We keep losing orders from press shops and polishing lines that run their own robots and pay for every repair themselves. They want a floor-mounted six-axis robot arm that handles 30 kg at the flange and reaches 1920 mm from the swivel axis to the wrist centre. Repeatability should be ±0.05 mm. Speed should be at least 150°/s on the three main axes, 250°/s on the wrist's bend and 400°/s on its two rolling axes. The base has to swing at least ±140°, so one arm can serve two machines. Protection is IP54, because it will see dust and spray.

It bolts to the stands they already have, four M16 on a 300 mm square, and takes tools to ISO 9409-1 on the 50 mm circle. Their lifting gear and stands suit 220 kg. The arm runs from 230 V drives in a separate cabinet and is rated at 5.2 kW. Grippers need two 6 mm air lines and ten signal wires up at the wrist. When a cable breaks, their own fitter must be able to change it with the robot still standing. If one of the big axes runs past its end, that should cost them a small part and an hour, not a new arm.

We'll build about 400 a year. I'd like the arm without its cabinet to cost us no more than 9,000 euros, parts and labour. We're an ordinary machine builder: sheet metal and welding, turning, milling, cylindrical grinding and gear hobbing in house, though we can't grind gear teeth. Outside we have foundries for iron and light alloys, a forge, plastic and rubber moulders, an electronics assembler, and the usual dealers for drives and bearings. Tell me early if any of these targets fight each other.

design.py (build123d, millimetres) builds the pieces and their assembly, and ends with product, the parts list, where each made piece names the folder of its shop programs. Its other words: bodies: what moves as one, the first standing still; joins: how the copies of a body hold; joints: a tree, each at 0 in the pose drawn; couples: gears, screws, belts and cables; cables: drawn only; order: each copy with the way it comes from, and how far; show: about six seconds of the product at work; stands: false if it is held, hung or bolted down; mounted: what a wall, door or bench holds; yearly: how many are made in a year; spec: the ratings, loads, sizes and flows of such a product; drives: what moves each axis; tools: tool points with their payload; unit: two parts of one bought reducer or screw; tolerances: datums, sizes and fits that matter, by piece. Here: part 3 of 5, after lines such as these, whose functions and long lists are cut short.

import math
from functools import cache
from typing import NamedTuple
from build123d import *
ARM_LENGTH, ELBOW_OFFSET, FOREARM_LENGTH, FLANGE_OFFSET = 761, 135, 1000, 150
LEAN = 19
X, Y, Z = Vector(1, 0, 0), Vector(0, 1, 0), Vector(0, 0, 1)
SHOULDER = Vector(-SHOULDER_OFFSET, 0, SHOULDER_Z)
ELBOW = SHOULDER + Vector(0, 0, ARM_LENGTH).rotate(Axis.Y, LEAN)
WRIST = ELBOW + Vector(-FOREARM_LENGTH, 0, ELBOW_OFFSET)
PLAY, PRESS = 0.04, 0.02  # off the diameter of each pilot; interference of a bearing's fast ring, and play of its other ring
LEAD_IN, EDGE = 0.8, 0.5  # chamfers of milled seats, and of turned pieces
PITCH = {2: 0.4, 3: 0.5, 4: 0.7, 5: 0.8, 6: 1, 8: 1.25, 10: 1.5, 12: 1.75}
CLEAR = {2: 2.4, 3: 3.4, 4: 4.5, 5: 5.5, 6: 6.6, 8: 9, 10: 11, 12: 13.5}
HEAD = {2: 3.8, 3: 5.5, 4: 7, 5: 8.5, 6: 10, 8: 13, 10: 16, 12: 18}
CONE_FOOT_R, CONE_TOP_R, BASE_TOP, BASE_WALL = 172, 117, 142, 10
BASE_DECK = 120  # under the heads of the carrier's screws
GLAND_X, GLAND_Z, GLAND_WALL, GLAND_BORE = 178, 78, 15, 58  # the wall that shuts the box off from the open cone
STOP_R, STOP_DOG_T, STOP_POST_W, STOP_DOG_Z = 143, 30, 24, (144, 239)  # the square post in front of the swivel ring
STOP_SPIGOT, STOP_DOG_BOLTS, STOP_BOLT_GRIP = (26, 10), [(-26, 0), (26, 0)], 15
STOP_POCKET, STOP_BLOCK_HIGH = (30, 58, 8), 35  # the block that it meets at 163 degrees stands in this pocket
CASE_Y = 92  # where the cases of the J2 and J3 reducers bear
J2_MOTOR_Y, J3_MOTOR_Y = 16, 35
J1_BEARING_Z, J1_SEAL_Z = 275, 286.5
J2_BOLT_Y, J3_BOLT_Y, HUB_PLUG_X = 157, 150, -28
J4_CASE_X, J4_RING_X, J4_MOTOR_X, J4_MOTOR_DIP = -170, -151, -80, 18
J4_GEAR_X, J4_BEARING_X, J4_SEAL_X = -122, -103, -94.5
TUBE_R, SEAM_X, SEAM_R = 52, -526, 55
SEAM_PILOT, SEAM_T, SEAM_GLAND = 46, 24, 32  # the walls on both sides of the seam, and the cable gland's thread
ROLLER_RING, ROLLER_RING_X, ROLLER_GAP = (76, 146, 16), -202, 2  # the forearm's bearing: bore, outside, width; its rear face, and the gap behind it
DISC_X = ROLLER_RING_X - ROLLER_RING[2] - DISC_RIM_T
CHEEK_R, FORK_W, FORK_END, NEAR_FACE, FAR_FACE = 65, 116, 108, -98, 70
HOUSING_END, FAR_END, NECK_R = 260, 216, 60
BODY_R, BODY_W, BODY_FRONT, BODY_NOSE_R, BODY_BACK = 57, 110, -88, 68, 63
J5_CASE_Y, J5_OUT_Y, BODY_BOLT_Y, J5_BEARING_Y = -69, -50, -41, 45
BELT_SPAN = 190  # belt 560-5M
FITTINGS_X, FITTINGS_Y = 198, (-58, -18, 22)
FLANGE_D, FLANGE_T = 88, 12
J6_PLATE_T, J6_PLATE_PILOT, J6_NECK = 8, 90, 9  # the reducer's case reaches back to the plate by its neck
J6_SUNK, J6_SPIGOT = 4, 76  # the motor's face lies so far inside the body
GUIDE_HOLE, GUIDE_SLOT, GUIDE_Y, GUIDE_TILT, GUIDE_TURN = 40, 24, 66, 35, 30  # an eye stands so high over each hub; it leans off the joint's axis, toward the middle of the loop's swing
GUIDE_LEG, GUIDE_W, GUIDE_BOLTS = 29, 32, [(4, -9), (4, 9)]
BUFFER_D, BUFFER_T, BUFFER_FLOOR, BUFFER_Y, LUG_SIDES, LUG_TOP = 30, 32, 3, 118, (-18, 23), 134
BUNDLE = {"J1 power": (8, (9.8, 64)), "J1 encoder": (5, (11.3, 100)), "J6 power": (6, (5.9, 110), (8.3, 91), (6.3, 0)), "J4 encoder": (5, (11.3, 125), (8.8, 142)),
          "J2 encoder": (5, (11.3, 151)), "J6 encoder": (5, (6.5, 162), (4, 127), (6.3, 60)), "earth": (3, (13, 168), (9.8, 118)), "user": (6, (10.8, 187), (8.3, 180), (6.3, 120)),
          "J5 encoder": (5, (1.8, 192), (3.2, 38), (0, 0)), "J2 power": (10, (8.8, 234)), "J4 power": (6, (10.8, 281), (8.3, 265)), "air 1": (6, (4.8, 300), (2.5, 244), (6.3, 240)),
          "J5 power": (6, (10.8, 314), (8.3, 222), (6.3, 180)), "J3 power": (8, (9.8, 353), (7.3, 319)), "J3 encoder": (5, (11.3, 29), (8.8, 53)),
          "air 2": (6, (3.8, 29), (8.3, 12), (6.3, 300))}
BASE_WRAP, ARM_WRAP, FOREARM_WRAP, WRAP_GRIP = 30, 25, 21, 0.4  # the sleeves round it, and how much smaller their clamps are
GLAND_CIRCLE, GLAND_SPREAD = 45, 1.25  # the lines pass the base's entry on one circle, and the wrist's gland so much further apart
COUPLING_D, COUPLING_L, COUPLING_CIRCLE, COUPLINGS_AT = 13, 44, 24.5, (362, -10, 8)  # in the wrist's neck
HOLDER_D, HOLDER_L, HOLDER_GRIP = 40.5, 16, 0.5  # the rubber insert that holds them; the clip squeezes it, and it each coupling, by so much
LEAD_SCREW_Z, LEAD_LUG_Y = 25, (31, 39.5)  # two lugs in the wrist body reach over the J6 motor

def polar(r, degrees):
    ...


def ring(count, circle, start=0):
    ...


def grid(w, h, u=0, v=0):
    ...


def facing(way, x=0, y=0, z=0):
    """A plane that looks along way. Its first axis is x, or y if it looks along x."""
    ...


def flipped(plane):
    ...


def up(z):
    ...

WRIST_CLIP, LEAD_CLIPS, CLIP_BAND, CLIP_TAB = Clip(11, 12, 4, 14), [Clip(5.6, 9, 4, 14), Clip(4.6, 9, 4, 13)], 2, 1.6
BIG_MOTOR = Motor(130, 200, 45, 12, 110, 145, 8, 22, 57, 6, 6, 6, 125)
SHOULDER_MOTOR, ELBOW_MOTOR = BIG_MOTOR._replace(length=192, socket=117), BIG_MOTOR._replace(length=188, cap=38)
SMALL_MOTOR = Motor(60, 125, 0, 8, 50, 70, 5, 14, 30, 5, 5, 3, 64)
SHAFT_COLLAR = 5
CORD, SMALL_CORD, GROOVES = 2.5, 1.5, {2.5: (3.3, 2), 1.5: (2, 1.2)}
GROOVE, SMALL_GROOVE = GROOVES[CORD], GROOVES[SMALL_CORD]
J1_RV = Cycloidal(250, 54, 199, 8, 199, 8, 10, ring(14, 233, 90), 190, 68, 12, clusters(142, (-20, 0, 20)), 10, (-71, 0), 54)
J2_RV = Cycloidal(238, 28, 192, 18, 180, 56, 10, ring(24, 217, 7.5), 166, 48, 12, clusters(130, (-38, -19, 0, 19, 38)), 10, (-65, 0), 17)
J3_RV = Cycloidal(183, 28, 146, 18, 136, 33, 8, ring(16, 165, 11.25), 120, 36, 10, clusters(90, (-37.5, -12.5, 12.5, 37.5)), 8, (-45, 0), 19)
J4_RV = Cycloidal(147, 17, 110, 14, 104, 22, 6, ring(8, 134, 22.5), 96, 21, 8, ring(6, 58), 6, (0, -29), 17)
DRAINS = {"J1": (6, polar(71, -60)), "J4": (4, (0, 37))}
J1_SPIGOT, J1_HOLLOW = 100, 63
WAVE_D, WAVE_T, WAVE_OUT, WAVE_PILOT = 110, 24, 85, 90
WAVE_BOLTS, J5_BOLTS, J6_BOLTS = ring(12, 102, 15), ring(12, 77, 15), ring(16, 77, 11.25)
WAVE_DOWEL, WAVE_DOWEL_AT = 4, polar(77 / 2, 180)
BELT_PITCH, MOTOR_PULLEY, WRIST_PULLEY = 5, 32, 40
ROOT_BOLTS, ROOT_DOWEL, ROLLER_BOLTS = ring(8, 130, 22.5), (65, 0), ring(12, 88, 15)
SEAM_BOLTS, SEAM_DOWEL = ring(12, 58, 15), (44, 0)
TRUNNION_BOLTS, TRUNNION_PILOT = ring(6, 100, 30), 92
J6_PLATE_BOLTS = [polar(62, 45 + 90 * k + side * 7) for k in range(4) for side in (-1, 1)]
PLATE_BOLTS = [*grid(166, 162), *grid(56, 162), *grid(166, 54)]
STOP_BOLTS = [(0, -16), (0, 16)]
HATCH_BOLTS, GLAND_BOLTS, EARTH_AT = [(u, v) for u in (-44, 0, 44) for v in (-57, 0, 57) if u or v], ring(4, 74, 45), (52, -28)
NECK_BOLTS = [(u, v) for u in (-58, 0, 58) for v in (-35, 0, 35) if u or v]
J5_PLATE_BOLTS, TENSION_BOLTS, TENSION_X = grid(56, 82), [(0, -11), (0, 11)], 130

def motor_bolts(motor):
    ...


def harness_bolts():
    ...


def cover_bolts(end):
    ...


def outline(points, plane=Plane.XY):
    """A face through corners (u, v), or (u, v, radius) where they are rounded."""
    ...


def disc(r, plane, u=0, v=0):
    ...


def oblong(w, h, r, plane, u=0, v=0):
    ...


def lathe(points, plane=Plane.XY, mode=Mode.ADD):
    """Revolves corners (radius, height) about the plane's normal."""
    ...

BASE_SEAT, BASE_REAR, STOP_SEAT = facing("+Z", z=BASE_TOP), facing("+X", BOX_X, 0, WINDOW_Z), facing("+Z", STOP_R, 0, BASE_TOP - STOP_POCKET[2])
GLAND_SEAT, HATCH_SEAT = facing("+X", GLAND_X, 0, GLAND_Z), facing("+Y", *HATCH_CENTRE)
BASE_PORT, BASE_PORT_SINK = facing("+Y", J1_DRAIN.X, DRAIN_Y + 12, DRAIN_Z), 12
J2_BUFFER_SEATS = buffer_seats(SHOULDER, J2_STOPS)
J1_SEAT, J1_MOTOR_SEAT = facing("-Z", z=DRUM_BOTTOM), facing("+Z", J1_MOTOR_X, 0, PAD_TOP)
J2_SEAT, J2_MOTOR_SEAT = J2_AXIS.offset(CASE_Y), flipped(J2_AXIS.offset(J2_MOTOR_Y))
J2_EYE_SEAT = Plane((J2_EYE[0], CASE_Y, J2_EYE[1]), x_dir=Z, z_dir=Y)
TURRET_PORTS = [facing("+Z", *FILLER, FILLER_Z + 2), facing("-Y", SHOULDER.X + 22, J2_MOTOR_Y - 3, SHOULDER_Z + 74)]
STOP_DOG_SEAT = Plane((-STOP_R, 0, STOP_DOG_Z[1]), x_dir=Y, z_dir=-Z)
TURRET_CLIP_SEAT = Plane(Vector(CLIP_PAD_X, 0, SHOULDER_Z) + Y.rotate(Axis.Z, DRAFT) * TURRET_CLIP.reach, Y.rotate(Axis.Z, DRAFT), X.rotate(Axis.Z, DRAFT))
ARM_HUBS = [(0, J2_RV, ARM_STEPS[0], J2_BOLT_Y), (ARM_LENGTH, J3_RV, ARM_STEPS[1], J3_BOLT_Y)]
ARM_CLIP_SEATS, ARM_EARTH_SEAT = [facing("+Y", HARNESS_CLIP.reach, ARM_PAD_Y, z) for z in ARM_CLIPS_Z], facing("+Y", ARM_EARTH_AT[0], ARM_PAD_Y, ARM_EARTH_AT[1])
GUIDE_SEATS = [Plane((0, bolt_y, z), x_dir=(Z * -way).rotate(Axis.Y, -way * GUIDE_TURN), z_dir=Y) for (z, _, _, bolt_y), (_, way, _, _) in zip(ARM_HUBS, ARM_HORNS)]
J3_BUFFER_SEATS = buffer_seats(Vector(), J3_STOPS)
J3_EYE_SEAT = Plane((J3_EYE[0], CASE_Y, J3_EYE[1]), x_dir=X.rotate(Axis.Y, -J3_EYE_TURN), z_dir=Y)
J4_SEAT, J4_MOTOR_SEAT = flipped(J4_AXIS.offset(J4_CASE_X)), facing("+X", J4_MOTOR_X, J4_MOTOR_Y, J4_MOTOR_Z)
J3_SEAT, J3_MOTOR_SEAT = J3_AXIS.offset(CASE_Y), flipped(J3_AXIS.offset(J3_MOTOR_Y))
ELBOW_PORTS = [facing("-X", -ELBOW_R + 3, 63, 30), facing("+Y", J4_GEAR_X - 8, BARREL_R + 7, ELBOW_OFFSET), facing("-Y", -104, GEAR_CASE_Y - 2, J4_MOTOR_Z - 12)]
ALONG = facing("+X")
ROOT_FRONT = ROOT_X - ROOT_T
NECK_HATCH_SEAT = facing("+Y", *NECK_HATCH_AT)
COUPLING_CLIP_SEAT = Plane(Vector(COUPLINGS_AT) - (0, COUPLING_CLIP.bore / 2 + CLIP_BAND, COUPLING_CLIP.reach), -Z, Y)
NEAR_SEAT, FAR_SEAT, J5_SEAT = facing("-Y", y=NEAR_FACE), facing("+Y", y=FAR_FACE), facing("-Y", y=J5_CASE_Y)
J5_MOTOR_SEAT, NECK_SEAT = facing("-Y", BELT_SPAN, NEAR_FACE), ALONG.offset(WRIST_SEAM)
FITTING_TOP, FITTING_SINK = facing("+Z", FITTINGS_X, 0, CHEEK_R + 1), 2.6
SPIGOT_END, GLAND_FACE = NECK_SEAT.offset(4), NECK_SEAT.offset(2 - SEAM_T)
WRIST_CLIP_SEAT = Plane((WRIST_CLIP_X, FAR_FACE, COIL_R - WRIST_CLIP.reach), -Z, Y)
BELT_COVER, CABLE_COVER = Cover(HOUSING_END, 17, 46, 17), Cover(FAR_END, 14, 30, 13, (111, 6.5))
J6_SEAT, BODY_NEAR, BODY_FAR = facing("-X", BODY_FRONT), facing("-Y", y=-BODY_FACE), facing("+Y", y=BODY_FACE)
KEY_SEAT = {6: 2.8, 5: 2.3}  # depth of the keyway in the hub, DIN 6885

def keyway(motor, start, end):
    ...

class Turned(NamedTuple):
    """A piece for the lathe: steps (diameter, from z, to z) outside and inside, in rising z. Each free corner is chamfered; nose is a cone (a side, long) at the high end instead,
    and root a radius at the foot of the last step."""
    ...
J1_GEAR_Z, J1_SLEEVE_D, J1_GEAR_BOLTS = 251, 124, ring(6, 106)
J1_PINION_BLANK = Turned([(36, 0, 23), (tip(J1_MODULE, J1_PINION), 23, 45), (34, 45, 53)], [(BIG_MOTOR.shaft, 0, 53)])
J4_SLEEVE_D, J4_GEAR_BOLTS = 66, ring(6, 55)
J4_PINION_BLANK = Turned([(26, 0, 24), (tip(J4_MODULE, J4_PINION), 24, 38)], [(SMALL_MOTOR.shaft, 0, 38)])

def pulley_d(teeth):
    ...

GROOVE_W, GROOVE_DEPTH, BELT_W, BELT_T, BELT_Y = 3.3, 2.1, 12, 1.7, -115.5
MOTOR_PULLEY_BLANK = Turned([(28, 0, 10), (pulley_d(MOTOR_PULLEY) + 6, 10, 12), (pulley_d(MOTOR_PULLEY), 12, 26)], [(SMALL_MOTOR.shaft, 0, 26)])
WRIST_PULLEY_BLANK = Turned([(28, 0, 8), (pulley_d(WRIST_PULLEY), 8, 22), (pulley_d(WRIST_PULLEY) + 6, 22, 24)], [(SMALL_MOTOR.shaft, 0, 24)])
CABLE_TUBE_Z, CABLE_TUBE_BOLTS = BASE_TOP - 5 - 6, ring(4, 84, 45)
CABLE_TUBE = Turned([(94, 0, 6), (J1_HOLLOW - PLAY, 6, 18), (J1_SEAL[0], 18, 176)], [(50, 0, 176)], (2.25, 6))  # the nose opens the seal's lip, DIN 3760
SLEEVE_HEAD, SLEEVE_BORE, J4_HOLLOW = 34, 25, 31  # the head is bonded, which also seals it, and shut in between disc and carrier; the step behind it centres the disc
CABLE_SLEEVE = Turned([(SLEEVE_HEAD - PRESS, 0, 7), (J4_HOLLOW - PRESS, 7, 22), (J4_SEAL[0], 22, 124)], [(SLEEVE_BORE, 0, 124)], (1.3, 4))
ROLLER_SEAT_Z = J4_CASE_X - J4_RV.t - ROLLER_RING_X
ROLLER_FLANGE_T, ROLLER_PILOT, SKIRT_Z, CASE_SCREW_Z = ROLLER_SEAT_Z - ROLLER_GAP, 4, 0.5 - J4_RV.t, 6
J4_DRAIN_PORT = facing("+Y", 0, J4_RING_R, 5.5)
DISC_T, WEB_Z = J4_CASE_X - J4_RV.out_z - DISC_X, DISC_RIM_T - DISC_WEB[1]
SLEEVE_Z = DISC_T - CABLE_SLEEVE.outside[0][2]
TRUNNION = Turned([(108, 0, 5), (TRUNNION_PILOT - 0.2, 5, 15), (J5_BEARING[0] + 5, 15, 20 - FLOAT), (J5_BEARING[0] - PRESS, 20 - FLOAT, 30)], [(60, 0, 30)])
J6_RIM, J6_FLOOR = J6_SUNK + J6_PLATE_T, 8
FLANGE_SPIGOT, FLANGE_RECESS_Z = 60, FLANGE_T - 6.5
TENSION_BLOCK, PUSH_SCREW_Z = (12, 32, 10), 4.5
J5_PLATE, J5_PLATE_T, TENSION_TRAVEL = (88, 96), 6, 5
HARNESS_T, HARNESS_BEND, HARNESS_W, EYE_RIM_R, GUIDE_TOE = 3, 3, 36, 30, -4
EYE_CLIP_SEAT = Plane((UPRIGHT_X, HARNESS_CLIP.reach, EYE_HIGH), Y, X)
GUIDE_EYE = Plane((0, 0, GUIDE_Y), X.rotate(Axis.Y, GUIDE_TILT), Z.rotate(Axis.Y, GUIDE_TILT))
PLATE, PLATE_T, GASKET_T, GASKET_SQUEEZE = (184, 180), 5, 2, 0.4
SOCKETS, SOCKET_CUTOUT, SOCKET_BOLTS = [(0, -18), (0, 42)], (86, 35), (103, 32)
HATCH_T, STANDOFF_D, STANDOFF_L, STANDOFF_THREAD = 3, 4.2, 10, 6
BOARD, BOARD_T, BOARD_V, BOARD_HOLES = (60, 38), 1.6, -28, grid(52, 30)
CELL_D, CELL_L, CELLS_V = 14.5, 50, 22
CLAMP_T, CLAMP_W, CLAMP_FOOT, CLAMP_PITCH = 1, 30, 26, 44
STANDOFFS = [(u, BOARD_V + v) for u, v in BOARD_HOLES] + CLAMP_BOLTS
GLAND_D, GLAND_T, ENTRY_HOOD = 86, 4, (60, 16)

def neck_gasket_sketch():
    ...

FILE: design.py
@cache
def make_neck_gasket():
    with BuildPart() as gasket:
        extrude(neck_gasket_sketch(), GASKET_T)
    return gasket.part


def cable_seal_sketch():
    with BuildSketch() as sketch:
        Circle(GLAND_D / 2)
        Circle(GLAND_BORE / 2, mode=Mode.SUBTRACT)
        with Locations(*GLAND_BOLTS):
            Circle(CLEAR[4] / 2, mode=Mode.SUBTRACT)
    return sketch.sketch


@cache
def make_cable_seal():
    """It lies under the base's cable entry."""
    with BuildPart() as seal:
        extrude(cable_seal_sketch(), GASKET_T)
    return seal.part


PAD_SQUEEZED = GASKET_T - GASKET_SQUEEZE
CLAMP_INSIDE, CLAMP_BEND = (2 * CELL_D + 2.5, CELL_D + PAD_SQUEEZED - STANDOFF_L + HATCH_T), 1


def battery_pad_sketch():
    with BuildSketch() as sketch:
        RectangleRounded(2 * CELL_D - 2, CELL_L + 4, 3)
    return sketch.sketch


@cache
def make_battery_pad():
    """It presses the cells into their clamp, and keeps their poles off the hatch."""
    with BuildPart() as pad:
        extrude(battery_pad_sketch(), GASKET_T)
    return pad.part


@cache
def make_battery_clamp():
    """A hat section over both cells, with its feet on two standoffs."""
    w, h, t, r = CLAMP_INSIDE[0] / 2, CLAMP_INSIDE[1], CLAMP_T, CLAMP_BEND
    half = [(w, h, r), (w, 0, r + t), (CLAMP_FOOT, 0, 0), (CLAMP_FOOT, t, 0), (w + t, t, r), (w + t, h + t, r + t)]
    with BuildPart() as clamp:
        extrude(outline(half + [(-x, z, radius) for x, z, radius in half[::-1]], Plane.XZ), CLAMP_W / 2, both=True)
        with GridLocations(CLAMP_PITCH, 1, 2, 1):
            Hole(CLEAR[3] / 2)
    return clamp.part


@cache
def make_battery_board():
    with BuildPart() as board:
        with BuildSketch():
            Rectangle(*BOARD)
            with Locations(*BOARD_HOLES):
                Circle(1.6, mode=Mode.SUBTRACT)
        extrude(amount=BOARD_T)
    return board.part


# ======================================================================== bought units

# Bores of the O-rings. Each lies inside its face's screws; that of the J1 carrier seals the cable tube's flange.
CASE_RINGS, CARRIER_RINGS = {"J1": 206, "J2": 195, "J3": 149, "J4": 116}, {"J1": 69, "J2": 100, "J3": 68, "J4": 38}
DRAIN_RING = DRAINS["J1"][0] + 2
REDUCERS = {"J1": J1_RV, "J2": J2_RV, "J3": J3_RV, "J4": J4_RV}


def sleeve(outside, inside, start, end, mode=Mode.ADD):
    return lathe([(inside / 2, start), (outside / 2, start), (outside / 2, end), (inside / 2, end)], mode=mode)


def pilot(d, root, end, bore=0):
    edge = math.copysign(EDGE, end - root)
    lathe([(bore / 2, root), (d / 2, root), (d / 2, end - edge), (d / 2 - EDGE, end), (bore / 2, end)])


def recess(d, mouth, floor):
    edge = math.copysign(EDGE, floor - mouth)
    lathe([(0, mouth), (d / 2 + EDGE, mouth), (d / 2, mouth + edge), (d / 2, floor), (0, floor)], mode=Mode.SUBTRACT)


def ring_groove(bore, z, cord=CORD, spot=(0, 0)):
    (wide, deep), r = GROOVES[cord], (bore + cord) / 2
    lathe(grid(wide, deep, r, deep / 2), facing("+Z", *spot, z), Mode.SUBTRACT)


def plain_holes(spots, d, start, end):
    add([Solid.make_cylinder(d / 2, abs(end - start), Plane((*spot, min(start, end)))) for spot in spots], mode=Mode.SUBTRACT, clean=False)


def threads(spots, d, start, end):
    return [{"male": False, "d": d, "pitch": PITCH[d], "from": [*spot, start], "to": [*spot, end]} for spot in spots]


def motor_rooms(m):
    """(outside, bore, from z, to z) of stator, brake and encoder."""
    end = -m.length - m.cap
    return {"stator": (0.84 * m.frame, 0.48 * m.frame, -0.6 * m.length, -0.12 * m.length), "brake": (0.72 * m.frame, m.shaft + 0.2, -0.82 * m.length, -0.66 * m.length),
            "encoder": (0.45 * m.frame + 8, m.shaft + 0.2, end + 4, end + 18)}


def motor_sockets(m):
    """(thread, height of its shoulder above the axis, z) of a large motor's round power and encoder sockets."""
    return [(23, 80, -m.socket), (17, 52, -m.length - m.cap / 2)] if m.cap else []


class FlatPlug(NamedTuple):
    """A small motor's plug. It lies on a pad at seat, over a socket with one corner cut off, and two M2 hold it."""
    wide: int
    long: int
    high: int
    seat: Plane

    @property
    def bolts(self):
        return grid(self.wide - 6, self.long - 6)[::2]

    def socket(self, play=0):
        *corners, (u, v) = grid(self.wide - 4 + play, self.long - 14 + play)
        return outline([*corners, (u - 2, v), (u, v + 2)])


PLUG_PAD, PLUG_GRIP, PLUG_THREAD, PLUG_SOCKET = 31, 6, 5, 4
FLAT_PLUGS = [FlatPlug(16, 26, 12, facing("+X", PLUG_PAD, -11, -SMALL_MOTOR.socket)), FlatPlug(12, 20, 10, facing("+X", PLUG_PAD, 12, -108))]  # power and brake; encoder


@cache
def make_motor(m):
    """The face is z = 0, the shaft points to +z, and the sockets to +x."""
    with BuildPart() as motor:
        with BuildSketch():
            Rectangle(m.frame, m.frame)
            Circle(m.circle / 2 + m.screw - 0.5, mode=Mode.INTERSECT)
            with Locations(*motor_bolts(m)):
                Circle(CLEAR[m.screw] / 2, mode=Mode.SUBTRACT)
        extrude(amount=-m.flange)
        for inset, start, end in ((0, m.flange, 0.16 * m.length), (0.6, 0.16 * m.length, 0.8 * m.length), (0, 0.8 * m.length, m.length)):  # end shields and stack
            with BuildSketch(Plane.XY.offset(-start)) as section:
                Rectangle(m.frame - 2 * inset, m.frame - 2 * inset)
                chamfer(section.vertices(), m.frame / 5)
                with Locations(*motor_bolts(m)):
                    Circle(HEAD[m.screw] / 2 + 1, mode=Mode.SUBTRACT)
            extrude(amount=start - end)
        pilot(m.pilot - PLAY, 0, m.pilot_t)
        if m.cap:
            with BuildSketch(Plane.XY.offset(-m.length)):  # the ribbed encoder cap
                Circle(43)
                with PolarLocations(43.5, 24, 7.5):
                    Circle(3.2, mode=Mode.SUBTRACT)
            extrude(amount=-m.cap)
        for d, high, z in motor_sockets(m):
            extrude(oblong(1.6 * d, 1.6 * d, 3, facing("+X", high, 0, z)), 0.28 * m.frame - high)
            extrude(disc(d / 2, facing("+X", high, 0, z)), d / 2 - 1)
        for plug in FLAT_PLUGS * (not m.cap):
            extrude(oblong(plug.wide, plug.long, 2, plug.seat), -6)
            extrude(plug.seat * plug.socket(), PLUG_SOCKET)
            for spot in plug.bolts:
                extrude(disc(1, plug.seat, *spot), -PLUG_THREAD, mode=Mode.SUBTRACT)
        for outside, _, start, end in motor_rooms(m).values():
            sleeve(outside, 0, start, end, Mode.SUBTRACT)
        sleeve(m.shaft + 3.1, 0, -m.length - m.cap + 4, 5, Mode.SUBTRACT)
        sleeve(m.pilot - 8, 0, 3, m.pilot_t + 1, Mode.SUBTRACT)
    return motor.part


@cache
def make_motor_part(m, name):
    with BuildPart() as part:
        sleeve(*motor_rooms(m)[name])
    return part.part


def keyed_shaft(m, start, end):
    """From the collar at z = start to the chamfered and tapped end. The key has round ends, DIN 6885 A."""
    pilot(m.shaft - 0.02, start, end)
    extrude(oblong(m.key - 0.02, end - start - 5, m.key / 2 - 0.01, facing("+X", m.shaft / 2 + KEY_SEAT[m.key] - 0.3, 0, (start + end + 1) / 2)), -m.key)
    plain_holes([(0, 0)], m.end_screw, end - 20, end)

@cache
def make_rotor(m):
    _, bore, start, end = motor_rooms(m)["stator"]
    with BuildPart() as rotor:
        sleeve(m.shaft, 0, -m.length - m.cap + 6, start + 1)
        sleeve(bore - 1, 0, start + 1, end - 0.1)
        sleeve(m.shaft + 3, 0, end - 0.1, SHAFT_COLLAR)
        keyed_shaft(m, SHAFT_COLLAR, m.shaft_length)
    return rotor.part


def main_bearings(u):
    """From z and to z of a reducer's two angular-contact bearings."""
    wide = round((u.body_t + u.t) / 6)
    return [(3 - u.body_t, 3 - u.body_t + wide), (u.t - 6 - wide, u.t - 6)]


@cache
def make_reducer_case(joint):
    u = REDUCERS[joint]
    (_, low), (high, _) = main_bearings(u)
    with BuildPart() as case:
        lathe([(u.out / 2 + 0.1, 0), (u.d / 2 - 1, 0), (u.d / 2, 1), (u.d / 2, u.t - 1), (u.d / 2 - 1, u.t), (u.out / 2 + 0.1, u.t)])
        pilot(u.pilot - PLAY, 0, -u.pilot_t, u.out + 0.2)
        pilot(u.body - PLAY, 0, -u.body_t, u.out + 0.2)
        sleeve(u.out + 1, u.out - 10, low, high)  # the pin ring
        ring_groove(CASE_RINGS[joint], 0)
        plain_holes(u.bolts, CLEAR[u.screw], 0, u.t)
        if u.head_z < u.t:
            plain_holes(u.bolts, HEAD[u.screw] + 1, u.head_z, u.t)
    return case.part


@cache
def make_main_bearing(joint):
    u = REDUCERS[joint]
    start, end = main_bearings(u)[0]
    with BuildPart() as bearing:
        sleeve(u.out + 0.2, u.out - 15.9, 0, end - start)
    return bearing.part


CARRIER_BORES = {"J1": (88, 38, J1_HOLLOW), "J2": (41, -2, 27), "J3": (41, 8, 27), "J4": (46, 2, J4_HOLLOW)}  # round the input, up to z, and beyond


def carrier_end(joint):
    return REDUCERS[joint].out_z + 5 * (joint == "J1")


def carrier_thread_depth(u):
    return 2 * u.out_screw - 1


def dowel_depth(u):
    """Half of the dowel."""
    return 12 if u.dowel > 6 else 8


@cache
def make_reducer_carrier(joint):
    u, (wide, step, narrow) = REDUCERS[joint], CARRIER_BORES[joint]
    (first, low), (high, last) = main_bearings(u)
    with BuildPart() as carrier:
        sleeve(u.out - 16, 0, -u.body_t, u.out_z)
        sleeve(u.out - PLAY, 0, -u.body_t, first - 0.05)
        sleeve(u.out - 10.4, 0, low + 0.5, high - 0.5)  # the two cycloid discs
        pilot(u.out - PLAY, last + 0.05, u.out_z)
        if joint == "J1":
            pilot(J1_SPIGOT - PLAY, u.out_z, carrier_end(joint))
            plain_holes(CABLE_TUBE_BOLTS, 5, u.out_z - 8, carrier_end(joint))
        sleeve(wide, 0, -u.body_t, step, Mode.SUBTRACT)
        recess(narrow, carrier_end(joint), step)
        ring_groove(CARRIER_RINGS[joint], carrier_end(joint) - GROOVE[1])
        plain_holes(u.out_bolts, u.out_screw, u.out_z - carrier_thread_depth(u), u.out_z)
        plain_holes([u.dowel_at], u.dowel, u.out_z - dowel_depth(u), u.out_z)
        if joint in DRAINS:
            d, spot = DRAINS[joint]
            plain_holes([spot], d, -u.body_t, u.out_z)
        if joint == "J1":
            ring_groove(DRAIN_RING, u.out_z - SMALL_GROOVE[1], SMALL_CORD, DRAINS[joint][1])
    return carrier.part


INPUT_END_Y = 116
# Input sleeves of the hollow reducers: z = 0 is the face that takes the gear; outside, bore, length, flange, bolts, screw
INPUT_SLEEVES = {"J1": (87, 64, 81, J1_SLEEVE_D, J1_GEAR_BOLTS, 6), "J4": (45, 33, 51, J4_SLEEVE_D, J4_GEAR_BOLTS, 4)}


@cache
def make_input_sleeve(joint):
    outside, bore, length, flange, bolts, screw = INPUT_SLEEVES[joint]
    with BuildPart() as part:
        sleeve(outside, bore, -length, 0)
        pilot(flange - PLAY, -2.5 * screw, 0, bore)
        plain_holes(bolts, screw, -2.5 * screw, 0)
    return part.part


@cache
def make_input_gear(motor_y):
    """On the motor's shaft, with z from the motor's face."""
    m = BIG_MOTOR
    with BuildPart() as gear:
        sleeve(40, CLEAR[m.end_screw], SHAFT_COLLAR, m.shaft_length + 7)
        pilot(26, m.shaft_length, INPUT_END_Y - motor_y, CLEAR[m.end_screw])
        recess(m.shaft, SHAFT_COLLAR, m.shaft_length + 1)
        keyway(m, SHAFT_COLLAR, m.shaft_length + 1)
    return gear.part


# Strain wave units: z = 0 is the case's input face. J5 has an input shaft and a pilot; J6 sits on its motor's shaft.
WAVE_OUT_Z = {"J5": WAVE_T + J5_OUT_Y - J5_CASE_Y, "J6": FLANGE_OFFSET - FLANGE_T + BODY_FRONT - J6_PLATE_T - J6_NECK}
J5_COLLAR_Z, OIL_PORT = -13, facing("+X", WAVE_D / 2, 0, 8)


@cache
def make_wave_case(joint):
    with BuildPart() as case:
        lathe([(32, 0), (WAVE_D / 2, 0), (WAVE_D / 2, WAVE_T - 1), (WAVE_D / 2 - 1, WAVE_T), (42.6, WAVE_T), (42.6, 23), (44, 23), (44, 15), (32, 15)])
        if joint == "J5":
            pilot(WAVE_PILOT - PLAY, WAVE_T, WAVE_T + 8, WAVE_OUT + 0.2)
            sleeve(70, 17.1, -11, 0)
        else:
            pilot(WAVE_D, 0, -J6_NECK, 64)
            pilot(J6_SPIGOT - PLAY, -J6_NECK, -J6_NECK - 3, 64)
            extrude(disc(3, OIL_PORT), -9, mode=Mode.SUBTRACT)
            extrude(disc(2, OIL_PORT), -25, mode=Mode.SUBTRACT)
        plain_holes(WAVE_BOLTS, CLEAR[4], -J6_NECK, WAVE_T)
    return case.part


@cache
def make_crossed_roller():
    with BuildPart() as bearing:
        sleeve(88, 76.1, 15, 23)
    return bearing.part


@cache
def make_wave_output(joint):
    """The flexspline's cup with the output flange."""
    top, mouth = WAVE_OUT_Z[joint], -J6_NECK if joint == "J6" else 3
    with BuildPart() as output:
        lathe([(31, mouth), (31.8, mouth), (31.8, 15.5), (38, 15.5), (38, 23.05), (13.5, 23.05), (13.5, 16), (31, 16)])
        pilot(WAVE_OUT - PLAY, 23.05, top, 27)
        if joint == "J6":
            sleeve(FLANGE_SPIGOT + 2 * SMALL_GROOVE[0], 0, top - SMALL_GROOVE[1], top, Mode.SUBTRACT)
            recess(FLANGE_SPIGOT, top - SMALL_GROOVE[1], top - 3.5)
        plain_holes([WAVE_DOWEL_AT], WAVE_DOWEL, top - 6, top)
        plain_holes(J5_BOLTS if joint == "J5" else J6_BOLTS, 4, top - wave_thread_depth(joint), top)
    return output.part


def wave_thread_depth(joint):
    return 13 if joint == "J5" else 10


@cache
def make_wave_generator(joint):
    """For J5 the shaft points to +z from the case's input face; for J6 z counts from the motor's face."""
    with BuildPart() as generator:
        if joint == "J5":
            sleeve(61.6, 0, -14, -4)
            sleeve(17, 0, -4, -J5_COLLAR_Z)
            keyed_shaft(SMALL_MOTOR, -J5_COLLAR_Z, 23 - J5_COLLAR_Z)
        else:
            sleeve(61.6, SMALL_MOTOR.shaft, J6_PLATE_T + 4, J6_PLATE_T + 14)
            sleeve(26, SMALL_MOTOR.shaft, SHAFT_COLLAR, SMALL_MOTOR.shaft_length + 1)
            keyway(SMALL_MOTOR, SHAFT_COLLAR, SMALL_MOTOR.shaft_length + 1)
    return generator.part


@cache
def make_bearing_ring(size, outer):
    bore, outside, wide = size
    split = bore + 0.3 * (outside - bore)
    with BuildPart() as part:
        if outer:
            Turned([(outside, 0, wide)], [(outside - 0.3 * (outside - bore), 0, wide)]).build()
            sleeve(outside - 1, split + 0.1, 0.5, wide - 0.5)  # cage and seals
            sleeve(outside - 1, split - 1.4, wide / 2 - 1.5, wide / 2 + 1.5)  # the balls as one ring
        else:
            Turned([(split, 0, wide)], [(bore, 0, wide)]).build()
            sleeve(split + 1, split - 1.5, wide / 2 - 1.52, wide / 2 + 1.52, Mode.SUBTRACT)
    return part.part


ROLLER_PITCH, ROLLER_STEP, ROLLER_SINK = 111, 1, 5  # the outer ring stands one step ahead of the inner


@cache
def make_roller_ring(outer):
    bore, outside, wide = ROLLER_RING
    r, middle = ROLLER_PITCH / 2, wide / 2
    with BuildPart() as part:
        if outer:
            Turned([(outside, ROLLER_STEP, wide)], [(ROLLER_PITCH + 1, ROLLER_STEP, wide)]).build()
            lathe([(r - 4.2, middle), (r + 1, middle - 5.2), (r + 1, middle + 5.2)])  # the rollers as one ring, without the seals
            plain_holes(ROOT_BOLTS, 6, 0, wide)
        else:
            Turned([(ROLLER_PITCH - 1, 0, wide - ROLLER_STEP)], [(bore, 0, wide - ROLLER_STEP)]).build()
            lathe([(r - 4.24, middle), (r, middle - 4.24), (r, middle + 4.24)], mode=Mode.SUBTRACT)
            plain_holes(ROLLER_BOLTS, CLEAR[5], 0, wide)
            plain_holes(ROLLER_BOLTS, HEAD[5] + 1, wide - ROLLER_STEP - ROLLER_SINK, wide)
    return part.part


@cache
def make_lip_seal(size):
    bore, outside, wide = size
    r, lip = outside / 2, bore / 2 - 0.3
    with BuildPart() as seal:
        lathe([(r, 0), (r, wide - EDGE), (r - EDGE, wide), (lip + 1, wide), (lip + 1, 3.5), (lip, 2), (lip + 1, 1), (lip + 2.5, 1), (lip + 2.5, wide - 2), (r - 2, wide - 2), (r - 2, 0)])
    return seal.part


@cache
def make_belt():
    """The large pulley is at the origin. The belt's teeth are left out"""
    def loop(more):
        a, b = pulley_d(WRIST_PULLEY) / 2 + more, pulley_d(MOTOR_PULLEY) / 2 + more
        angle = math.degrees(math.acos((a - b) / BELT_SPAN))
        (x, y), (u, v) = polar(a, angle), polar(b, angle)
        with BuildSketch() as sketch:
            with BuildLine():
                ThreePointArc((x, y), (-a, 0), (x, -y))
                Line((x, -y), (BELT_SPAN + u, -v))
                ThreePointArc((BELT_SPAN + u, -v), (BELT_SPAN + b, 0), (BELT_SPAN + u, v))
                Line((BELT_SPAN + u, v), (x, y))
            make_face()
        return sketch.sketch

    with BuildPart() as belt:
        extrude(loop(BELT_T), BELT_W, dir=(0, 0, 1))
        extrude(loop(0), BELT_W, dir=(0, 0, 1), mode=Mode.SUBTRACT)
    return belt.part


PLUG_SIZES = {23: (29, 28), 17: (22, 26)}  # thread: outside, height


@cache
def make_plug(thread):
    """A keyed round plug with a screw collar; its cable leaves at the side."""
    outside, high = PLUG_SIZES[thread]
    r = outside / 2
    with BuildPart() as plug:
        lathe([(thread / 2, 0), (r, 0), (r, 0.4 * high), (r - 1, 0.4 * high), (r - 1, high, 2), (0, high), (0, thread / 2), (thread / 2, thread / 2)])
    return plug.part


@cache
def make_flat_plug(k):
    """Its cable leaves at one end, along the motor."""
    size = FLAT_PLUGS[k]
    with BuildPart() as plug:
        extrude(oblong(size.wide, size.long, 2, Plane.XY), size.high)
        chamfer(plug.faces().sort_by(Axis.Z)[-1].edges(), EDGE)
        extrude(size.socket(0.1), PLUG_SOCKET + 0.2, mode=Mode.SUBTRACT)
        plain_holes(size.bolts, CLEAR[2], 0, size.high)
        plain_holes(size.bolts, HEAD[2] + 0.4, PLUG_GRIP, size.high)
    return plug.part


FITTING_THREAD = 8


@cache
def make_fitting(thread, flats, high, bore):
    """A bulkhead union that takes a tube at each end, or a round socket; its thread points to -z."""
    with BuildPart() as fitting:
        with BuildSketch():
            RegularPolygon(flats / 2, 6, major_radius=False, rotation=30)
        extrude(amount=5)
        lathe([(0, -FITTING_THREAD), (thread / 2, -FITTING_THREAD), (thread / 2, high - 5), (flats / 2 - 0.5, high - 5), (flats / 2 - 0.5, high, 1), (0, high)])
        sleeve(bore, 0, -FITTING_THREAD if bore < 8 else high - 8, high, Mode.SUBTRACT)
    return fitting.part


SOCKET_FLANGE, SOCKET_FLANGE_Z, SOCKET_GASKET_T = (113, 43), (1.2, 5), 1.5


@cache
def make_connector_gasket():
    with BuildPart() as gasket:
        extrude(oblong(*SOCKET_FLANGE, 4, Plane.XY), SOCKET_GASKET_T)
        extrude(oblong(*SOCKET_CUTOUT, 2, Plane.XY), SOCKET_GASKET_T, mode=Mode.SUBTRACT)
        plain_holes(grid(*SOCKET_BOLTS), CLEAR[4], 0, SOCKET_GASKET_T)
    return gasket.part


@cache
def make_connector():
    low, high = SOCKET_FLANGE_Z
    with BuildPart() as connector:
        extrude(oblong(*SOCKET_FLANGE, 4, Plane.XY.offset(low)), high - low)
        extrude(oblong(94, 38, 4, Plane.XY.offset(low)), 28 - low)
        extrude(oblong(84, 30, 2, Plane.XY.offset(14)), 14, mode=Mode.SUBTRACT)
        extrude(oblong(SOCKET_CUTOUT[0] - 2, SOCKET_CUTOUT[1] - 2, 3, Plane.XY.offset(low)), -20 - low)
        with Locations((0, 0, 18)), GridLocations(56, 1, 2, 1):  # pins of the locking levers
            Cylinder(3, 43, rotation=(90, 0, 0))
        extrude(oblong(80, 30, 2, Plane.XY.offset(22)), 7, mode=Mode.SUBTRACT)
        plain_holes(grid(*SOCKET_BOLTS), CLEAR[4], low, high)
    return connector.part


@cache
def make_ring(outside, inside, high):
    """Washers and cells."""
    with BuildPart() as part:
        sleeve(outside, inside, 0, high)
    return part.part


@cache
def make_standoff():
    """Its head, which is pressed flush and makes the sheet flow into its groove, is left out"""
    with BuildPart() as standoff:
        sleeve(STANDOFF_D, 0, 0, STANDOFF_L)
        sleeve(3, 0, STANDOFF_L - STANDOFF_THREAD, STANDOFF_L, Mode.SUBTRACT)
    return standoff.part


GUIDE_BUSH_BORE, GUIDE_BUSH_ENDS = ARM_WRAP + 4, (-4, HARNESS_T + 4)


@cache
def make_guide_bush():
    """The bundle turns and slides in it. It is slit, and snaps into the eye round the bundle; the slit is left out"""
    r, bore, (low, top) = GUIDE_HOLE / 2 - 0.1, GUIDE_BUSH_BORE / 2, GUIDE_BUSH_ENDS
    with BuildPart() as bush:
        lathe([(bore, low, 4), (r - 0.5, low), (r + 0.6, -0.2), (r, -0.2), (r, HARNESS_T), (r + 3, HARNESS_T), (r + 3, top, 1), (bore, top, 5)])
    return bush.part


SEAL_SPOTS = dict(zip(BUNDLE, ring(len(BUNDLE), GLAND_CIRCLE, 120)))


@cache
def make_cable_entry():
    """Its two halves squeeze a slit rubber insert round each line: it shuts the box off, and takes the twist of J1. Its parts are one piece"""
    with BuildPart() as entry:
        lathe([(0, 0), (GLAND_D / 2, 0), (GLAND_D / 2, GLAND_T), (ENTRY_HOOD[0] / 2, GLAND_T), (ENTRY_HOOD[0] / 2, ENTRY_HOOD[1], 1), (0, ENTRY_HOOD[1])])
        plain_holes(GLAND_BOLTS, CLEAR[4], 0, GLAND_T)
        for name, spot in SEAL_SPOTS.items():
            plain_holes([spot], BUNDLE[name][0] - WRAP_GRIP, 0, ENTRY_HOOD[1])
    return entry.part


@cache
def make_coupling():
    """A plug latched in its socket, as one piece"""
    with BuildPart() as coupling:
        r, end = COUPLING_D / 2, COUPLING_L / 2
        lathe([(0, -end), (r - 2, -end), (r, 8 - end), (r, end - 8), (r - 2, end), (0, end)])
    return coupling.part


@cache
def make_coupling_holder():
    with BuildPart() as holder:
        extrude(disc(HOLDER_D / 2, Plane.XY), HOLDER_L / 2, both=True)
        plain_holes(ring(5, COUPLING_CIRCLE), COUPLING_D - HOLDER_GRIP, -HOLDER_L / 2, HOLDER_L / 2)
    return holder.part


@cache
def make_clip(clip):
    """Its screw is at the origin, and its loop toward -x. Band and rubber lining are one material"""
    r = clip.bore / 2 + CLIP_BAND
    with BuildPart() as part:
        extrude(disc(r, Plane.XZ, -clip.reach, r), clip.wide / 2, both=True)
        extrude(outline([(-clip.reach, -clip.wide / 2), (clip.wide / 2, -clip.wide / 2, clip.wide / 2), (clip.wide / 2, clip.wide / 2, clip.wide / 2), (-clip.reach, clip.wide / 2)]), CLIP_TAB)
        extrude(disc(clip.bore / 2, Plane.XZ, -clip.reach, r), clip.wide, both=True, mode=Mode.SUBTRACT)
        plain_holes([(0, 0)], CLEAR[clip.screw], 0, CLIP_TAB)
    return part.part


GLAND_THREAD, GLAND_HIGH = 10, 22
GLAND_SPOTS = {name: polar(GLAND_SPREAD * line[3][0], -line[3][1]) for name, line in BUNDLE.items() if len(line) > 3}


@cache
def make_cable_gland():
    """Its cap squeezes a slit rubber insert round each line: it shuts the wrist off, and takes the twist of J4. Its parts are one piece"""
    with BuildPart() as gland:
        with BuildSketch():
            RegularPolygon(18, 6, major_radius=False)
        extrude(amount=5)
        lathe([(0, -GLAND_THREAD), (SEAM_GLAND / 2, -GLAND_THREAD), (SEAM_GLAND / 2, 5), (17.5, 5), (17.5, GLAND_HIGH, 5), (0, GLAND_HIGH)])
        sleeve(25, 0, -GLAND_THREAD, GLAND_HIGH - 12, Mode.SUBTRACT)
        for name, spot in GLAND_SPOTS.items():
            plain_holes([spot], BUNDLE[name][0] - WRAP_GRIP, 0, GLAND_HIGH)
    return gland.part


TUBE_BUSH, COIL_BUSH = (45, CABLE_TUBE.inside[0][0], 20), (56, TRUNNION.inside[0][0], 30)  # bore, seat, length
LINER_D, LINER_WALL, LINER_FLARE, LINER_L = SLEEVE_BORE - 0.2, 1, 29, SLEEVE_Z - WEB_Z + CABLE_SLEEVE.outside[-1][2]
BUSH_GRIP = 0.1  # their interference


@cache
def make_bush(size, flange=0):
    """A plastic bush that keeps cables off a metal bore. It lies under z = 0, and its flange above."""
    bore, seat, long = size
    r, fit, lip = bore / 2, (seat + BUSH_GRIP) / 2, (seat - bore) / 2 - EDGE
    mouth = [(fit, 0), (flange / 2, 0), (flange / 2, 2), (r, 2, 3)] if flange else [(fit, 0), (r, 0, lip)]
    with BuildPart() as bush:
        lathe([(r, -long, lip), (fit - EDGE, -long), (fit, EDGE - long), *mouth])
    return bush.part


@cache
def make_sleeve_liner():
    """It keeps the bundle off the bores of sleeve and disc. Both its ends are flared warm after fitting"""
    fit, lip, r, end = LINER_D / 2, LINER_FLARE / 2, LINER_D / 2 - LINER_WALL, -LINER_L - LINER_WALL
    with BuildPart() as liner:
        lathe([(r, end, 1.5), (lip, end), (lip, -LINER_L), (fit, -LINER_L), (fit, 0), (lip, 0), (lip, LINER_WALL), (r, LINER_WALL, 1.5)])
    return liner.part


@cache
def make_o_ring(bore, cord=CORD):
    with BuildPart() as o_ring:
        Torus((bore + cord) / 2, cord / 2)
    return o_ring.part


@cache
def make_screw(d, length, head="cap"):
    """ISO 4762 cap screw, ISO 7380 button screw, ISO 4017 bolt, ISO 4026 set screw or a DIN 906 plug. The plug's taper is left out"""
    r, edge, top = d / 2, min(0.12 * d, 0.6), {"cap": d, "button": 0.55 * d, "hex": 0.7 * d, "none": 0}[head]
    crown = {"cap": [(r, 0), (HEAD[d] / 2, 0), (HEAD[d] / 2, 0.9 * d), (HEAD[d] / 2 - 0.1 * d, d)], "button": [(r, 0), (0.95 * d, 0), (0.95 * d, 0.1 * d), (0.8 * d, 0.3 * d), (0.4 * d, top)]}
    with BuildPart() as screw:
        lathe([(0, -length), (r - edge, -length), (r, edge - length), *crown.get(head, [(r, 0)]), (0, top)])
        with BuildSketch(Plane.XY.offset(0 if head == "hex" else top)):
            RegularPolygon({"cap": 0.4, "button": 0.31, "hex": 0.875, "none": 0.25}[head] * d, 6, major_radius=False)
        extrude(amount=top if head == "hex" else -0.5 * d, mode=Mode.ADD if head == "hex" else Mode.SUBTRACT)
    return screw.part


SEMS_WASHERS = {4: (8, 0.8), 6: (12, 1.6)}


@cache
def make_sems(d, length):
    """A cap screw with a captive washer, ISO 10644, for seats in cast aluminium. The washer bears at z = 0."""
    outside, thick = SEMS_WASHERS[d]
    with BuildPart() as screw:
        add(up(thick) * make_screw(d, length))
        sleeve(outside, 0, 0, thick)
    return screw.part


@cache
def make_nut(d, flats, high):
    with BuildPart() as nut:
        with BuildSketch():
            RegularPolygon(flats / 2, 6, major_radius=False)
            Circle(d / 2, mode=Mode.SUBTRACT)
        extrude(amount=high)
    return nut.part


@cache
def make_dowel(d, length):
    with BuildPart() as dowel:
        r, edge = d / 2, d / 10
        lathe([(0, 0), (r - edge, 0), (r, edge), (r, length - edge), (r - edge, length), (0, length)])
    return dowel.part


# ======================================================================== where the pieces stand

def at(origin, z, x):
    return Plane(origin, x_dir=x, z_dir=z).location


FLIP, HERE = Rot(180, 0, 0), Location()
ARM, AT_ELBOW, AT_WRIST = Location(SHOULDER, (0, LEAN, 0)), Pos(ELBOW), Pos(WRIST)
FOREARM = AT_ELBOW * up(ELBOW_OFFSET)
J4_WAY = (0, *polar(1, 180 + J4_MOTOR_DIP))

CASE = {"J1": J1_SEAT.location, "J2": J2_SEAT.location, "J3": AT_ELBOW * J3_SEAT.location, "J4": AT_ELBOW * J4_SEAT.location,
        "J5": AT_WRIST * facing("+Y", y=J5_CASE_Y - WAVE_T).location, "J6": AT_WRIST * J6_SEAT.offset(J6_PLATE_T + J6_NECK).location}
CARRIER = {**CASE, "J2": ARM * facing("+Y", y=CASE_Y).location, "J3": ARM * facing("+Y", 0, CASE_Y, ARM_LENGTH).location}
MOTORS = {"J1": BIG_MOTOR, "J2": SHOULDER_MOTOR, "J3": ELBOW_MOTOR, "J4": SMALL_MOTOR, "J5": SMALL_MOTOR, "J6": SMALL_MOTOR}
MOTOR = {"J1": flipped(J1_MOTOR_SEAT).location, "J2": at(J2_MOTOR_SEAT.origin, (0, 1, 0), (0, 0, 1)), "J3": AT_ELBOW * flipped(J3_MOTOR_SEAT).location,
         "J4": AT_ELBOW * at(J4_MOTOR_SEAT.origin, (-1, 0, 0), (0, -1, 0)), "J5": AT_WRIST * J5_MOTOR_SEAT.location, "J6": AT_WRIST * J6_SEAT.offset(-J6_SUNK).location}
ROTOR = {**MOTOR, "J4": AT_ELBOW * at(J4_MOTOR_SEAT.origin, (-1, 0, 0), J4_WAY)}
J1_GEAR_AT, J4_GEAR_AT = up(J1_GEAR_Z), FOREARM * at((J4_GEAR_X, 0, 0), (1, 0, 0), J4_WAY)
J5_INPUT = CASE["J5"] * FLIP
BEARING_FLANGE_AT, DISC_AT = CASE["J4"] * up(J4_RV.t), FOREARM * ALONG.offset(DISC_X).location
ROLLER_RING_AT, SLEEVE_AT = BEARING_FLANGE_AT * up(ROLLER_SEAT_Z), DISC_AT * up(SLEEVE_Z)
TRUNNION_AT = AT_WRIST * flipped(FAR_SEAT.offset(TRUNNION.outside[0][2])).location
FLANGE_AT = CASE["J6"] * up(WAVE_OUT_Z["J6"])
BELT_COVER_AT, CABLE_COVER_AT = AT_WRIST * NEAR_SEAT.location, AT_WRIST * FAR_SEAT.location
TENSION_AT = AT_WRIST * facing("-Y", TENSION_X, NEAR_FACE).location
PUSH_AT = TENSION_AT * at((0, 0, PUSH_SCREW_Z), (-1, 0, 0), (0, 1, 0))
STOP_DOG_AT, STOP_BLOCK_AT = facing("+X", -STOP_R - STOP_DOG_T / 2, 0, STOP_DOG_Z[1]).location, STOP_SEAT.location
PLATE_AT, HATCH_AT, ENTRY_AT = (seat.offset(GASKET_T - GASKET_SQUEEZE).location for seat in (BASE_REAR, HATCH_SEAT, GLAND_SEAT))
NECK_HATCH_PLACE = AT_WRIST * NECK_HATCH_SEAT.offset(GASKET_T - GASKET_SQUEEZE).location
EARTH_PLACE, ARM_EARTH_PLACE = GLAND_SEAT.location * Pos(*EARTH_AT), ARM * ARM_EARTH_SEAT.location
BOARD_PLACE = HATCH_AT * Pos(0, BOARD_V, HATCH_T - STANDOFF_L) * FLIP
PAD_AT = HATCH_AT * at((0, CELLS_V, 0), -Z, Y)
CLAMP_AT = PAD_AT * up(STANDOFF_L - HATCH_T)
CELL_PLACES = [PAD_AT * at((s * CELL_D / 2, -CELL_L / 2, PAD_SQUEEZED + CELL_D / 2), (0, 1, 0), (1, 0, 0)) for s in (-1, 1)]
HARNESS_PLATES, GUIDES = [J2_EYE_SEAT.location, AT_ELBOW * J3_EYE_SEAT.location], [ARM * seat.location for seat in GUIDE_SEATS]
EYE_CLIPS, ARM_CLIPS = [plate * EYE_CLIP_SEAT.location for plate in HARNESS_PLATES], [ARM * seat.location for seat in ARM_CLIP_SEATS]
GUIDE_EYES = [guide * GUIDE_EYE.location for guide in GUIDES]
TURRET_CLIP_AT, WRIST_CLIP_AT, COUPLING_CLIP_AT = TURRET_CLIP_SEAT.location, AT_WRIST * WRIST_CLIP_SEAT.location, AT_WRIST * COUPLING_CLIP_SEAT.location
LEAD_CLIPS_AT = [AT_WRIST * at((0, LEAD_LUG_Y[1] + CLIP_TAB, side * LEAD_SCREW_Z), -Y, Z * side) for side in (1, -1)]  # their loops hang beside the lugs
CABLE_GLAND_AT = AT_WRIST * flipped(GLAND_FACE).location
HOLDER_AT = AT_WRIST * facing("+X", *COUPLINGS_AT).location
COUPLINGS = {name: HOLDER_AT * Pos(*spot) for name, spot in zip(("J6 power", "J6 encoder", "user", "J5 power", "J5 encoder"), ring(5, COUPLING_CIRCLE))}
BUFFERS = [*(seat.location for seat in J2_BUFFER_SEATS), *(AT_ELBOW * seat.location for seat in J3_BUFFER_SEATS)]
PLUGS = {joint: [MOTOR[joint] * seat.location for seat in [facing("+X", high, 0, z) for _, high, z in motor_sockets(m)] or [plug.seat for plug in FLAT_PLUGS]] for joint, m in MOTORS.items()}
FITTINGS = [AT_WRIST * FITTING_TOP.location * Pos(0, y, -FITTING_SINK) for y in FITTINGS_Y]
BIG_WASHER, SMALL_WASHER = (32, 6.6, 3), (22, 5.5, 2.5)
SHAFT_ENDS = {"J1": ROTOR["J1"] * up(SHAFT_COLLAR + J1_PINION_BLANK.outside[-1][2]), "J4": ROTOR["J4"] * up(SHAFT_COLLAR + J4_PINION_BLANK.outside[-1][2]),
              "J5": ROTOR["J5"] * up(SHAFT_COLLAR + MOTOR_PULLEY_BLANK.outside[-1][2]), "J5 input": J5_INPUT * up(WRIST_PULLEY_BLANK.outside[-1][2] - J5_COLLAR_Z),
              "J6": ROTOR["J6"] * up(SMALL_MOTOR.shaft_length + 1)}


def spread(place, spots):
    return [place * Pos(*spot) for spot in spots]


def on_case(joint):
    return spread(CASE[joint] * up(REDUCERS[joint].head_z), REDUCERS[joint].bolts)


def on_carrier(joint, grip):
    return spread(CARRIER[joint] * up(REDUCERS[joint].out_z + grip), REDUCERS[joint].out_bolts)


def on_motor(joint):
    return spread(MOTOR[joint] * up(-MOTORS[joint].flange) * FLIP, motor_bolts(MOTORS[joint]))


def dowel_in(joint):
    if joint not in REDUCERS:
        return [CASE[joint] * Pos(*WAVE_DOWEL_AT, WAVE_OUT_Z[joint] - 6)]
    u = REDUCERS[joint]
    return [CARRIER[joint] * Pos(*u.dowel_at, u.out_z - dowel_depth(u))]


def on_plugs(joint):
    return [place for seat, plug in zip(PLUGS[joint], FLAT_PLUGS) for place in spread(seat * up(PLUG_GRIP), plug.bolts)]


def on_clips(*clips):
    return [clip * up(CLIP_TAB) for clip in clips]


# Each set of small parts: its piece, the body that carries it, and its places. Cap screws are of class 12.9, those with a captive washer 10.9; all are set with medium threadlocker, which also seals through holes.
# In cast aluminium an M6 is drawn up to 12 kN and an M4 to 5 kN, 150 MPa under their washers. The forearm's seam then opens at 1900 N m; J3's peak torque puts 740 on it.
SETS = {
    "J1 case": ("Screw M10x70", "turret", on_case("J1")),
    "J1 carrier": ("Screw M12x40", "base", on_carrier("J1", BASE_TOP - BASE_DECK)),
    "J1 gear": ("Screw M6x20", "J1 gear", spread(J1_GEAR_AT * up(13), J1_GEAR_BOLTS)),
    "J1 motor": ("Screw M8x25", "turret", on_motor("J1")),
    "J1 shaft": ("Screw M6x20", "J1 rotor", [SHAFT_ENDS["J1"] * up(BIG_WASHER[2])]),
    "cable tube": ("Screw M5x16", "base", spread(up(CABLE_TUBE_Z) * FLIP, CABLE_TUBE_BOLTS)),
    "stop dog": ("Screw M12x35", "turret", spread(STOP_DOG_SEAT.offset(STOP_BOLT_GRIP).location, STOP_DOG_BOLTS)),
    "stop block": ("Screw M12x50", "base", spread(STOP_BLOCK_AT * up(STOP_BLOCK_HIGH), STOP_BOLTS)),
    "J2 buffers": ("Screw M6x12", "turret", [place * up(BUFFER_FLOOR) for place in BUFFERS[:2]]),
    "J3 buffers": ("Screw M6x12", "elbow", [place * up(BUFFER_FLOOR) for place in BUFFERS[2:]]),
    "J2 case": ("Screw M10x35", "turret", on_case("J2")),

    "J2 carrier": ("Screw M12x35", "lower arm", on_carrier("J2", J2_BOLT_Y - CASE_Y - J2_RV.out_z)),
    "J2 motor": ("Screw M8x20", "turret", on_motor("J2")),
    "J2 shaft": ("Screw M6x55", "J2 rotor", [ROTOR["J2"] * up(INPUT_END_Y - J2_MOTOR_Y)]),
    "J3 case": ("Screw M8x35", "elbow", on_case("J3")),
    "J3 carrier": ("Screw M10x35", "lower arm", on_carrier("J3", J3_BOLT_Y - CASE_Y - J3_RV.out_z)),
    "J3 motor": ("Screw M8x25", "elbow", on_motor("J3")),
    "J3 shaft": ("Screw M6x40", "J3 rotor", [ROTOR["J3"] * up(INPUT_END_Y - J3_MOTOR_Y)]),
    "J4 case": ("Screw M6x35", "elbow", spread(BEARING_FLANGE_AT * up(CASE_SCREW_Z), J4_RV.bolts)),
    "forearm bearing": ("Screw M5x20", "elbow", spread(ROLLER_RING_AT * up(ROLLER_RING[2] - ROLLER_STEP - ROLLER_SINK), ROLLER_BOLTS)),
    "J4 carrier": ("Screw M8x40", "forearm", on_carrier("J4", DISC_T - WEB_Z)),
    "J4 gear": ("Screw M4x12", "J4 gear", spread(J4_GEAR_AT * up(7.5), J4_GEAR_BOLTS)),
    "J4 motor": ("Screw M5x16", "elbow", on_motor("J4")),
    "J4 shaft": ("Screw M5x30", "J4 rotor", [SHAFT_ENDS["J4"] * up(SMALL_WASHER[2])]),
    "root": ("Sems screw M6x30", "forearm", spread(FOREARM * facing("-X", ROOT_FRONT).location, ROOT_BOLTS)),
    "seam": ("Sems screw M6x40", "forearm", spread(FOREARM * facing("+X", SEAM_X + SEAM_T).location, SEAM_BOLTS)),
    "J5 case": ("Screw M4x35", "forearm", spread(J5_INPUT, WAVE_BOLTS)),
    "J5 output": ("Sems screw M4x20", "wrist", spread(AT_WRIST * facing("+Y", y=BODY_BOLT_Y).location, J5_BOLTS)),
    "J5 motor": ("Screw M5x14", "forearm", on_motor("J5")),
    "J5 plate": ("Screw M5x20", "forearm", spread(MOTOR["J5"] * up(J5_PLATE_T + 1), J5_PLATE_BOLTS)),
    "J5 plate washers": ("Washer M5", "forearm", spread(MOTOR["J5"] * up(J5_PLATE_T), J5_PLATE_BOLTS)),
    "J5 shaft": ("Screw M5x16", "J5 rotor", [SHAFT_ENDS["J5"] * up(SMALL_WASHER[2])]),
    "J5 input shaft": ("Screw M5x16", "J5 input", [SHAFT_ENDS["J5 input"] * up(SMALL_WASHER[2])]),
    "tension block": ("Screw M4x16", "forearm", spread(TENSION_AT * up(TENSION_BLOCK[2]), TENSION_BOLTS)),
    "trunnion": ("Button screw M4x12", "forearm", spread(TRUNNION_AT * FLIP, TRUNNION_BOLTS)),
    "J6 plate": ("Screw M5x20", "wrist", spread(MOTOR["J6"] * up(J6_RIM), J6_PLATE_BOLTS)),
    "J6 case": ("Screw M4x40", "wrist", spread(CASE["J6"] * up(WAVE_T), WAVE_BOLTS)),
    "J6 motor": ("Screw M5x16", "wrist", on_motor("J6")),
    "J6 shaft": ("Screw M5x16", "J6 rotor", [SHAFT_ENDS["J6"] * up(SMALL_WASHER[2])]),
    "flange": ("Screw M4x16", "flange", spread(FLANGE_AT * up(FLANGE_T - 4.2), J6_BOLTS)),
    "belt cover": ("Screw M4x25", "forearm", spread(BELT_COVER_AT * up(BELT_COVER.screw_seat), cover_bolts(HOUSING_END))),
    "cable cover": ("Screw M4x20", "forearm", spread(CABLE_COVER_AT * up(CABLE_COVER.screw_seat), cover_bolts(FAR_END))),
    "neck hatch": ("Screw M4x12", "forearm", spread(NECK_HATCH_PLACE * up(HATCH_T), NECK_BOLTS)),
    "wrist clip": ("Screw M4x10", "forearm", on_clips(WRIST_CLIP_AT)),
    "coupling clip": ("Screw M5x10", "forearm", on_clips(COUPLING_CLIP_AT)),
    "lead clips": ("Button screw M4x12", "wrist", [clip * FLIP for clip in LEAD_CLIPS_AT]),
    **{f"{joint} plugs": ("Screw M2x10", body, on_plugs(joint)) for joint, body in (("J4", "elbow"), ("J5", "forearm"), ("J6", "wrist"))},
    "entry": ("Screw M4x12", "base", spread(ENTRY_AT * up(GLAND_T), GLAND_BOLTS)),
    "turret clip": ("Screw M6x12", "turret", on_clips(TURRET_CLIP_AT)),
    **{f"{body} {part}": (piece, body, spots) for body, plate, clip in zip(("turret", "elbow"), HARNESS_PLATES, EYE_CLIPS) for part, piece, spots in (
        ("harness", "Screw M5x12", spread(plate * up(HARNESS_T), harness_bolts())), ("harness clip", "Screw M6x12", on_clips(clip)), ("harness nut", "Nut M6", [clip * up(-HARNESS_T) * FLIP]))},
    "arm clips": ("Screw M6x12", "lower arm", on_clips(*ARM_CLIPS)),
    "hose guides": ("Screw M5x10", "lower arm", [p for guide in GUIDES for p in spread(guide * up(HARNESS_T), GUIDE_BOLTS)]),
    "connector plate": ("Screw M5x14", "base", spread(PLATE_AT * up(PLATE_T), PLATE_BOLTS)),
    "connectors": ("Screw M4x10", "base", [p for socket in SOCKETS for p in spread(PLATE_AT * up(PLATE_T + SOCKET_FLANGE_Z[1]), grid(*SOCKET_BOLTS, *socket))]),
    "hatch": ("Screw M4x10", "base", spread(HATCH_AT * up(HATCH_T), HATCH_BOLTS)),
    "battery clamp": ("Screw M3x6", "base", spread(CLAMP_AT * up(CLAMP_T), [(s * CLAMP_PITCH / 2, 0) for s in (-1, 1)])),
    "earth": ("Screw M5x8", "base", [EARTH_PLACE * up(1)]),
    "earth washer": ("Washer M5", "base", [EARTH_PLACE]),
    "arm earth": ("Screw M5x8", "lower arm", [ARM_EARTH_PLACE * up(1)]),
    "arm earth washer": ("Washer M5", "lower arm", [ARM_EARTH_PLACE]),
    "standoffs": ("Standoff", "base", [HATCH_AT * Pos(*spot, HATCH_T) * FLIP for spot in STANDOFFS]),
    "board": ("Screw M3x6", "base", spread(BOARD_PLACE * up(BOARD_T), BOARD_HOLES)),
    "J1 dowel": ("Dowel 10x24", "base", dowel_in("J1")),
    "J2 dowel": ("Dowel 10x24", "lower arm", dowel_in("J2")),
    "J3 dowel": ("Dowel 8x24", "lower arm", dowel_in("J3")),
    "root dowel": ("Dowel 4x12", "forearm", [DISC_AT * Pos(*ROOT_DOWEL, -8.5)]),
    "seam dowel": ("Dowel 6x16", "forearm", [AT_WRIST * NECK_SEAT.location * Pos(*SEAM_DOWEL, -8)]),
    "J4 dowel": ("Dowel 6x16", "forearm", dowel_in("J4")),
    "J5 dowel": ("Dowel 4x12", "wrist", dowel_in("J5")),
    "J6 dowel": ("Dowel 4x12", "flange", dowel_in("J6")),
    "J4 drain": ("Set screw M6x6", "elbow", [BEARING_FLANGE_AT * J4_DRAIN_PORT.offset(-0.5).location]),
    "J6 oil": ("Set screw M6x6", "wrist", [CASE["J6"] * OIL_PORT.offset(-0.5).location]),
    "base grease": ("Grease plug", "base", [BASE_PORT.location * up(-BASE_PORT_SINK)]),
    "turret grease": ("Grease plug", "turret", [port.location * up(-3.5) for port in TURRET_PORTS]),
    "arm grease": ("Grease plug", "lower arm", [ARM * facing("+Y", HUB_PLUG_X, bolt_y, z).location for z, _, _, bolt_y in ARM_HUBS]),
    "flange grease": ("Grease plug", "flange", [FLANGE_AT * up(FLANGE_RECESS_Z)]),
    "elbow grease": ("Grease plug", "elbow", [AT_ELBOW * port.location * up(-sunk) for port, sunk in zip(ELBOW_PORTS, (9, 3, 3))]),
}


def places(piece):
    return [place for name, _, spots in SETS.values() if name == piece for place in spots]


def named(key):
    """The names of a set's copies."""
    piece, before = SETS[key][0], list(SETS)[:list(SETS).index(key)]
    first = sum(len(SETS[k][2]) for k in before if SETS[k][0] == piece)
    return [f"{piece}-{first + k + 1}" for k in range(len(SETS[key][2]))]


def screws(d, length):
    return [place * make_screw(d, length) for place in places(f"Screw M{d}x{length}")]


def bearing_places(joint):
    return [CASE[joint] * up(start) for start, _ in main_bearings(REDUCERS[joint])]


LARGE, SMALL = ("J1", "J2", "J3"), ("J4", "J5", "J6")
J1_BEARING_AT, J4_BEARING_AT = up(J1_BEARING_Z), FOREARM * ALONG.offset(J4_BEARING_X).location
